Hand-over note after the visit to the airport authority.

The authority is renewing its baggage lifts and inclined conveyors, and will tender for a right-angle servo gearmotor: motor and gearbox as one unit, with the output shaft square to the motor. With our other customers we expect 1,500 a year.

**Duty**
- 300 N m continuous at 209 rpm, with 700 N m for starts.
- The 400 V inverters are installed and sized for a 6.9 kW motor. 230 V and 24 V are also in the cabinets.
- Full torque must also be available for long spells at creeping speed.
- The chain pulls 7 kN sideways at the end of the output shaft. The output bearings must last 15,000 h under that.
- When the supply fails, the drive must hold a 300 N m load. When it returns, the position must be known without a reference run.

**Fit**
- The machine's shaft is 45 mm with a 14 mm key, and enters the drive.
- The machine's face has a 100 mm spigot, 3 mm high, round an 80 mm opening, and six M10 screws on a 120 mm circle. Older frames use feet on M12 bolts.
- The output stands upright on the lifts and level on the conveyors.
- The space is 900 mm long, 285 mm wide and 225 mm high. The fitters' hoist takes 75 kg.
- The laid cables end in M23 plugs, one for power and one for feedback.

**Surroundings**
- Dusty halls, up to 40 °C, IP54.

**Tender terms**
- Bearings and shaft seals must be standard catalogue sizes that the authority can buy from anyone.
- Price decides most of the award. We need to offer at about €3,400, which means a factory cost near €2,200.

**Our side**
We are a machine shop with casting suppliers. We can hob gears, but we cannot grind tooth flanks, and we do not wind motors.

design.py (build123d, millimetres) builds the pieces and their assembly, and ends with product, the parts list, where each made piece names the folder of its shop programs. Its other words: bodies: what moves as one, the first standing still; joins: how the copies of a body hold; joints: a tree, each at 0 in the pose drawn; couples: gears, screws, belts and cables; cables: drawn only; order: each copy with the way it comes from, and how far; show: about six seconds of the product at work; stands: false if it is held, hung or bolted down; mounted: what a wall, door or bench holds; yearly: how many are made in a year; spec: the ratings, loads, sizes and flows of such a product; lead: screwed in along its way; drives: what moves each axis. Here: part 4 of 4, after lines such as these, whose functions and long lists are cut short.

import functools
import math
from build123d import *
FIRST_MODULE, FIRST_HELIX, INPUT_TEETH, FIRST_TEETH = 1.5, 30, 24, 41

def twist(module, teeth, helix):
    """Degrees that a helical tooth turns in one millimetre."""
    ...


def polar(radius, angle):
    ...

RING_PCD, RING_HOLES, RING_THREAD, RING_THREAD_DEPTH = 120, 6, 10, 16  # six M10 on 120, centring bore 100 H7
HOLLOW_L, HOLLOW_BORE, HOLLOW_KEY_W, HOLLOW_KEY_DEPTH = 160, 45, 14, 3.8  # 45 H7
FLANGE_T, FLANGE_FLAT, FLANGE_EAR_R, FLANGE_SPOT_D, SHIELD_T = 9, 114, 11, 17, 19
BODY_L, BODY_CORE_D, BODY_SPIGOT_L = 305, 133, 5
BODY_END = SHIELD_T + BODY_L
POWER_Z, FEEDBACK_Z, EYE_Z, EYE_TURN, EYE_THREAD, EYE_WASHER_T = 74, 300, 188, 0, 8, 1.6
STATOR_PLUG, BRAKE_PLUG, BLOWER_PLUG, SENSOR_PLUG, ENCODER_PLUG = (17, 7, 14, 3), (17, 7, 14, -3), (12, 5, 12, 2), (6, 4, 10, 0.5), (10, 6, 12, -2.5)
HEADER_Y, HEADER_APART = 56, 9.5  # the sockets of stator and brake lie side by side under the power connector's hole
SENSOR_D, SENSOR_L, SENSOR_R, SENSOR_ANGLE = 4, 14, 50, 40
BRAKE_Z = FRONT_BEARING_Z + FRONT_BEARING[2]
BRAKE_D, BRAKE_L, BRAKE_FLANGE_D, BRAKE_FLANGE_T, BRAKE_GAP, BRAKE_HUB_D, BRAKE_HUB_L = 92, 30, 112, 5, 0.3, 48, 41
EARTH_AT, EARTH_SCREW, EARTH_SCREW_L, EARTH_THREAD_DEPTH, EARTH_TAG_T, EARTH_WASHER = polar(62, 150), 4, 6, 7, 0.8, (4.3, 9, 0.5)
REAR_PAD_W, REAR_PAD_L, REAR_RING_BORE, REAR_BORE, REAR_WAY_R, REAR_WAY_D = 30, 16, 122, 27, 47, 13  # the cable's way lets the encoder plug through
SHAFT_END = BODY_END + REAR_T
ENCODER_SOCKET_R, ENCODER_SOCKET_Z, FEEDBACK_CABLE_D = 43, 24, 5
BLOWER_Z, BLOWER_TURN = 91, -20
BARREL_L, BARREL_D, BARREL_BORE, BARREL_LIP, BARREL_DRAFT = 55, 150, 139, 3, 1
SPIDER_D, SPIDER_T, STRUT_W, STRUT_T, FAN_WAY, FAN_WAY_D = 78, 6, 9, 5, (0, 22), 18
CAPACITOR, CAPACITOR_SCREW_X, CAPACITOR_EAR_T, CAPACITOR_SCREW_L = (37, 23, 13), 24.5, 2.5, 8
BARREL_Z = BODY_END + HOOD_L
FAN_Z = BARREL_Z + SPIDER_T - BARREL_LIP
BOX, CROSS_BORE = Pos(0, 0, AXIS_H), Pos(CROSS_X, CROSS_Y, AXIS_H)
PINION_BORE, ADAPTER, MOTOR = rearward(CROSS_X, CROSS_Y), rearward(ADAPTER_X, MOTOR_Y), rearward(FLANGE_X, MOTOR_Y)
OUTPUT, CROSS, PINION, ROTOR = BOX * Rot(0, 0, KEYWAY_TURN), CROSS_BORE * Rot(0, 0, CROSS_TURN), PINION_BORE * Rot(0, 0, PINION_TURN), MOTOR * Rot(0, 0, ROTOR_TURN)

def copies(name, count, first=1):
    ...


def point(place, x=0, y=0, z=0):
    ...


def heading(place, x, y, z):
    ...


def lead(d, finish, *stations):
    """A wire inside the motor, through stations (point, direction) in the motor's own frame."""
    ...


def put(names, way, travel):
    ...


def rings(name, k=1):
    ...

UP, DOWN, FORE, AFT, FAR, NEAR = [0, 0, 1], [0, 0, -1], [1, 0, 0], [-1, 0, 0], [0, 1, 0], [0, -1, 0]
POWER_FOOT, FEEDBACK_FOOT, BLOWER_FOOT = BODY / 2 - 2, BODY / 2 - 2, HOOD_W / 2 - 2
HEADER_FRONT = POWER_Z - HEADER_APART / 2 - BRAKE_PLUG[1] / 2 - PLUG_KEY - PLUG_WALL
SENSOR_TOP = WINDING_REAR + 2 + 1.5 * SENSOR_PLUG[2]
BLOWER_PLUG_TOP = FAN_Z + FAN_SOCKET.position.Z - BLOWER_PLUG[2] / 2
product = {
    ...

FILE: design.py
    # Rails, all from the inverter's cabinet, which also holds the stop circuit (it takes the torque off and drops the brake):
    #   390 V three-phase, 15.8 A, for seconds 31 A at the torque limit: power connector U, V, W -> three 2.5 mm2 leads -> stator plug -> winding
    #   24 V DC, 0.8 A, from the inverter's brake output with its suppressor: power connector 1, 2 -> brake plug -> brake coil; earth -> that plug's third pole -> tag on the front shield
    #   7 to 12 V DC, 0.1 A: feedback connector -> shielded cable of eight cores -> encoder plug; two more pins -> sensor plug -> temperature sensor
    #   230 V AC, 0.2 A: blower connector L, N, earth -> three-core cable -> blower plug -> fan motor; two leads -> run capacitor; earth -> tag on the fan barrel
    # The cabinet fuses each rail. Each connector is fitted with its leads and their plugs on; the seats of the earth tags stay bare.
    # Stator and brake are plugged through the power connector's hole; 40 mm of spare lead then folds into the hole and the elbow
    "cables": [
        *[lead(d, finish, ((x, POWER_FOOT, POWER_Z + side * HEADER_APART / 2), (0, -1, 0)), ((x, HEADER_Y + STATOR_PLUG[2] / 2, POWER_Z + side * HEADER_APART / 2), (0, -1, 0)))
          for side, x, d, finish in ((1, -5.7, 3.2, "black plastic"), (1, 0, 3.2, "brown plastic"), (1, 5.7, 3.2, "grey plastic"),
                                     (-1, -5.7, 3.2, "green plastic"), (-1, 0, 1.6, "red plastic"), (-1, 5.7, 1.6, "blue plastic"))],
        lead(3.2, "green plastic", ((-5.7, 48, HEADER_FRONT), (0, 0, -1)), ((-24, 50, 44), (-1, 0, -0.8)),
             ((EARTH_AT[0] + 9.9, EARTH_AT[1] + 9.9, SHIELD_T + BODY_SPIGOT_L + 2.4), (-1, -1, 0))),
        *[lead(1.6, finish, ((x, 47.5, HEADER_FRONT), (0, 0, -1)), ((x, 47.5, BRAKE_Z + BRAKE_L + 2), (0, 0, -1)), ((x, 51, BRAKE_Z + 22), (0, 0, -1)),
               ((x, math.sqrt((BRAKE_D / 2) ** 2 - x ** 2), BRAKE_Z + 16), (0, -1, 0))) for x, finish in ((0, "red plastic"), (5.7, "blue plastic"))],
        lead(FEEDBACK_CABLE_D, "grey plastic", ((0, FEEDBACK_FOOT, FEEDBACK_Z), (0, -1, 0)), ((0, 64, FEEDBACK_Z), (0, -1, 0)), ((0, REAR_WAY_R, FEEDBACK_Z + 17), (0, 0, 1)),
             ((0, REAR_WAY_R, SHAFT_END), (0, 0, 1)), ((0, ENCODER_SOCKET_R, SHAFT_END + ENCODER_SOCKET_Z - ENCODER_PLUG[2] / 2), (0, 0, 1))),
        *[lead(1.2, finish, ((5, FEEDBACK_FOOT, FEEDBACK_Z + z), (0, -1, 0)), ((6, 66, FEEDBACK_Z + z), (0.3, -1, 0)), ((27, 45, SENSOR_TOP + 7 + z), (1, -1, 0)),
               ((*polar(SENSOR_R + z, SENSOR_ANGLE), SENSOR_TOP), (0, 0, -1))) for z, finish in ((-0.8, "white plastic"), (0.8, "yellow plastic"))],
        lead(5, "black plastic", ((0, BLOWER_FOOT, BODY_END + BLOWER_Z), (0, -1, 0)), ((0, 66, BODY_END + BLOWER_Z), (0, -1, 0)), ((0, 38, BODY_END + BLOWER_Z - 1), (0, -1, 0)),
             ((*FAN_WAY, BLOWER_PLUG_TOP), (0, 0, 1))),
        lead(2.8, "green plastic", ((-4.5, BLOWER_FOOT, BODY_END + BLOWER_Z), (0, -1, 0)), ((-6, 68, BODY_END + BLOWER_Z), (-0.3, -1, 0)), ((-52, 14, BARREL_Z - 12), (0, -1, 0.3)),
             ((-CAPACITOR_SCREW_X - 14, 0, BARREL_Z - BARREL_LIP - 2.4), (1, 0, 0))),
        *[lead(1.6, "black plastic", ((x, CAPACITOR[1] / 2, BARREL_Z - BARREL_LIP - 7), (0, 1, 0)), ((x / 2, FAN_WAY[1] - 6, BARREL_Z - BARREL_LIP), (0, 0, 1)), ((x / 2, FAN_WAY[1] - 6, FAN_Z), (0, 0, 1)))
          for x in (-5, 5)],
    ],
    # While a shaft is pressed through it, each wheel lies on the press's centring tube, which comes up through the lower bore.
    # The two upper bearings are packed with grease between their rings and the seal or cap, and need no oil; the grease is not drawn
    # Last, the gearbox takes ISO VG 320 oil up to the level plug, 2.4 l; on its feet 2 l, up to the plugs at the motor's axis; it is not drawn
    "order": [
        {"put": ["Gear housing-1"]},
        put("Pinion circlip-1", AFT, 90), put("Pinion circlip-2", AFT, 60), put("Pinion shim-1", FORE, 200), put(rings("Pinion"), FORE, 200),
        put("Bevel pinion shaft-1", FORE, 290), put("Cone spacer-1", AFT, 100), put(rings("Pinion", 2), AFT, 70), put("First spacer-1", AFT, 50),
        {"put": ["First key-1"], "path": [heading(PINION, 6, 0, 0), [-40, 0, 0]]}, put("First wheel-1", AFT, 45), put("Locknut-1", AFT, 20),
        {"put": ["Bevel wheel-1"], "path": [[2.5, 0, -5], [13.5, 0, 6.5], [0, 0, 13], [165, 0, 0]]},
        {"group": "cross shaft", "steps": [{"put": ["Cross shaft-1"]}, put("Bevel key-1", heading(CROSS, 1, 0, 0), 15)]},
        put("@cross shaft", UP, 140), put("Bevel spacer-1", DOWN, 50), put("Cross grease ring-1", UP, 45),
        *[step for k, way in ((1, UP), (2, DOWN)) for step in (put(rings("Cross", k), way, 45), put(f"Cross shim-{k}", way, 30), put(f"Cross circlip-{k}", way, 30), put(f"Bore cap-{k}", way, 20))],
        {"put": ["Output wheel-1"], "path": [[1.6, 6, 0], [30, 0, 0], [0, -6, 0], [150, 0, 0]]},
        {"group": "hollow shaft", "steps": [{"put": ["Hollow shaft-1"]}, put("Output key-1", heading(OUTPUT, -1, 0, 0), 20)]},

        put("@hollow shaft", UP, 170), put("Output spacer-1", DOWN, 80), put("Output grease ring-1", UP, 55),
        *[step for k, way in ((1, UP), (2, DOWN)) for step in (put(rings("Output", k), way, 55), put(f"Output shim-{k}", way, 35), put(f"Output circlip-{k}", way, 35), put(f"Output seal-{k}", way, 30))],
        put("Cover gasket-1", FORE, 20), put("Assembly cover-1", FORE, 20), put(copies("Cover screw", 8), FORE, 25),
        put(copies("Plug sealing ring", 2), UP, 15), put(copies("Oil plug", 2), UP, 25), put(copies("Plug sealing ring", 2, 3), DOWN, 15), put(copies("Oil plug", 2, 3), DOWN, 25),
        put("Plug sealing ring-5", NEAR, 15), put("Oil plug-5", NEAR, 25), put("Plug sealing ring-6", DOWN, 15), put("Oil plug-6", DOWN, 25),
        put("Plug sealing ring-7", FAR, 15), put("Breather-1", FAR, 25),
        put(copies("Dowel", 2), AFT, 20), put("Adapter gasket-1", AFT, 20), put("Motor adapter-1", AFT, 30),
        put(copies("Long adapter screw", 6), AFT, 60), put(copies("Short adapter screw", 2), AFT, 60),
        {"group": "motor", "steps": [
            {"put": ["Motor housing-1"]}, put(["Stator core-1", "Stator winding-1"], AFT, 260), put("Stator pin-1", UP, 25), put("Temperature sensor-1", AFT, 65),
            {"group": "rotor", "steps": [
                {"put": ["Motor shaft-1"]}, put(["Rotor core-1", "Rotor cage-1"], AFT, 255), put(rings("Rear"), AFT, 35),
                put("Brake key-1", heading(ROTOR, 1, 0, 0), 15), put(["Brake body-1", "Brake armature-1", "Brake cover-1"], FORE, 145), put(rings("Front"), FORE, 80), put("Rotor shim-1", FORE, 65), put("Shaft circlip-1", FORE, 65),
                {"group": "front shield", "steps": [
                    {"put": ["Front shield-1"]}, put("Flange O-ring-1", FORE, 35), put("Earth tag-1", AFT, 15), put("Earth washer-1", AFT, 15), put("Earth screw-1", AFT, 20)]},
                put("@front shield", FORE, 100), put(copies("Brake screw", 4), AFT, 60), put("Motor seal-1", FORE, 50)]},
            put("@rotor", FORE, 340), put(copies("Shield screw", 4), FORE, 40),
            put(["Stator plug-1", "Brake plug-1"], UP, 40), put("Power connector-1", UP, 20), put("Feedback connector-1", UP, 20), put(copies("Connector screw", 8), UP, 45),
            put("Sensor plug-1", AFT, 45), put("Wave washer-1", AFT, 20), put("Rear shield-1", AFT, 40), put(copies("Shield screw", 4, 5), AFT, 35), put("Cable bush-1", AFT, 25),
            put(["Encoder body-1", "Encoder torque plate-1", "Encoder shaft-1"], AFT, 25), put("Encoder screw-1", AFT, 70), put(copies("Torque plate screw", 2), AFT, 55),
            {"put": ["Encoder plug-1"], "path": [[8, 0, 0], [0, 0, 45]]},
            {"group": "encoder cover", "steps": [{"put": ["Encoder cover-1"]}, put("Cover O-ring-1", FORE, 15)]},
            put("@encoder cover", AFT, 55), put(copies("Encoder cover screw", 4), AFT, 60),
            put("Eye washer-1", UP, 10), put("Eye bolt-1", UP, 25),
            put("Input key-1", heading(ROTOR, 1, 0, 0), 15), put("Input pinion-1", FORE, 30), put("End washer-1", FORE, 10), put("End screw-1", FORE, 30)]},
        {"put": ["@motor"], "from": AFT, "travel": 90, "lead": round(360 / twist(FIRST_MODULE, INPUT_TEETH, FIRST_HELIX), 2), "at": point(MOTOR)},
        put(copies("Flange screw", 4), AFT, 35),
        put("Ring eye washer-1", UP, 10), put("Ring eye bolt-1", UP, 25),
        {"group": "blower", "steps": [
            {"put": ["Hood-1"]}, put("Blower connector-1", UP, 20), put(copies("Connector screw", 4, 9), UP, 45),
            {"group": "fan", "steps": [
                {"put": ["Fan barrel-1"]}, put(["Fan stator-1", "Fan rotor-1"], AFT, 70), put(copies("Fan screw", 4), FORE, 20), put("Fan impeller-1", AFT, 55),
                put("Fan capacitor-1", FORE, 20), put("Capacitor screw-1", FORE, 25)]},
            put("@fan", AFT, 30), put("Fan guard-1", AFT, 15), put(copies("Barrel screw", 4), AFT, 80),
            put("Blower plug-1", FORE, 125), put("Earth tag-2", FORE, 125), put("Earth washer-2", FORE, 125), put("Earth screw-2", FORE, 125)]},
        put("@blower", AFT, 80), put(["Hood screw-1", "Hood screw-4"], NEAR, 20), put(["Hood screw-2", "Hood screw-3"], FAR, 20),
        put("Motor rating plate-1", UP, 10), put("Gearbox rating plate-1", NEAR, 15),
    ],
    "show": [
        {"move": {"output": 180, "blower": 720}, "seconds": 1.5},
        {"move": {"output": 720, "blower": 2160}, "seconds": 2.5, "steady": True},
        {"move": {"output": 360, "blower": 3240}, "seconds": 2},
    ],
    # The motor's eye alone lifts the motor; the whole unit hangs between it and the M10 eye in the output ring.
    "stands": False,
    "mounted": ["Gear housing-1"],  # bolted to its machine by the feet or the pitch circle
    "spec": {
        "grams": 67000,  # an estimate: the middle of 62 to 72 kg, without oil
        "volts": 400, "watts": 6900, "ip": 54,
        "mates": [["Gear housing-1", f"PCD {RING_PCD}"]],
        "loads": [{"joint": "output", "newton_metres": 700}, {"on": "Hollow shaft-1", "newtons": 7000, "way": NEAR, "at": point(BOX, z=HOLLOW_L / 2)}],
    },
}
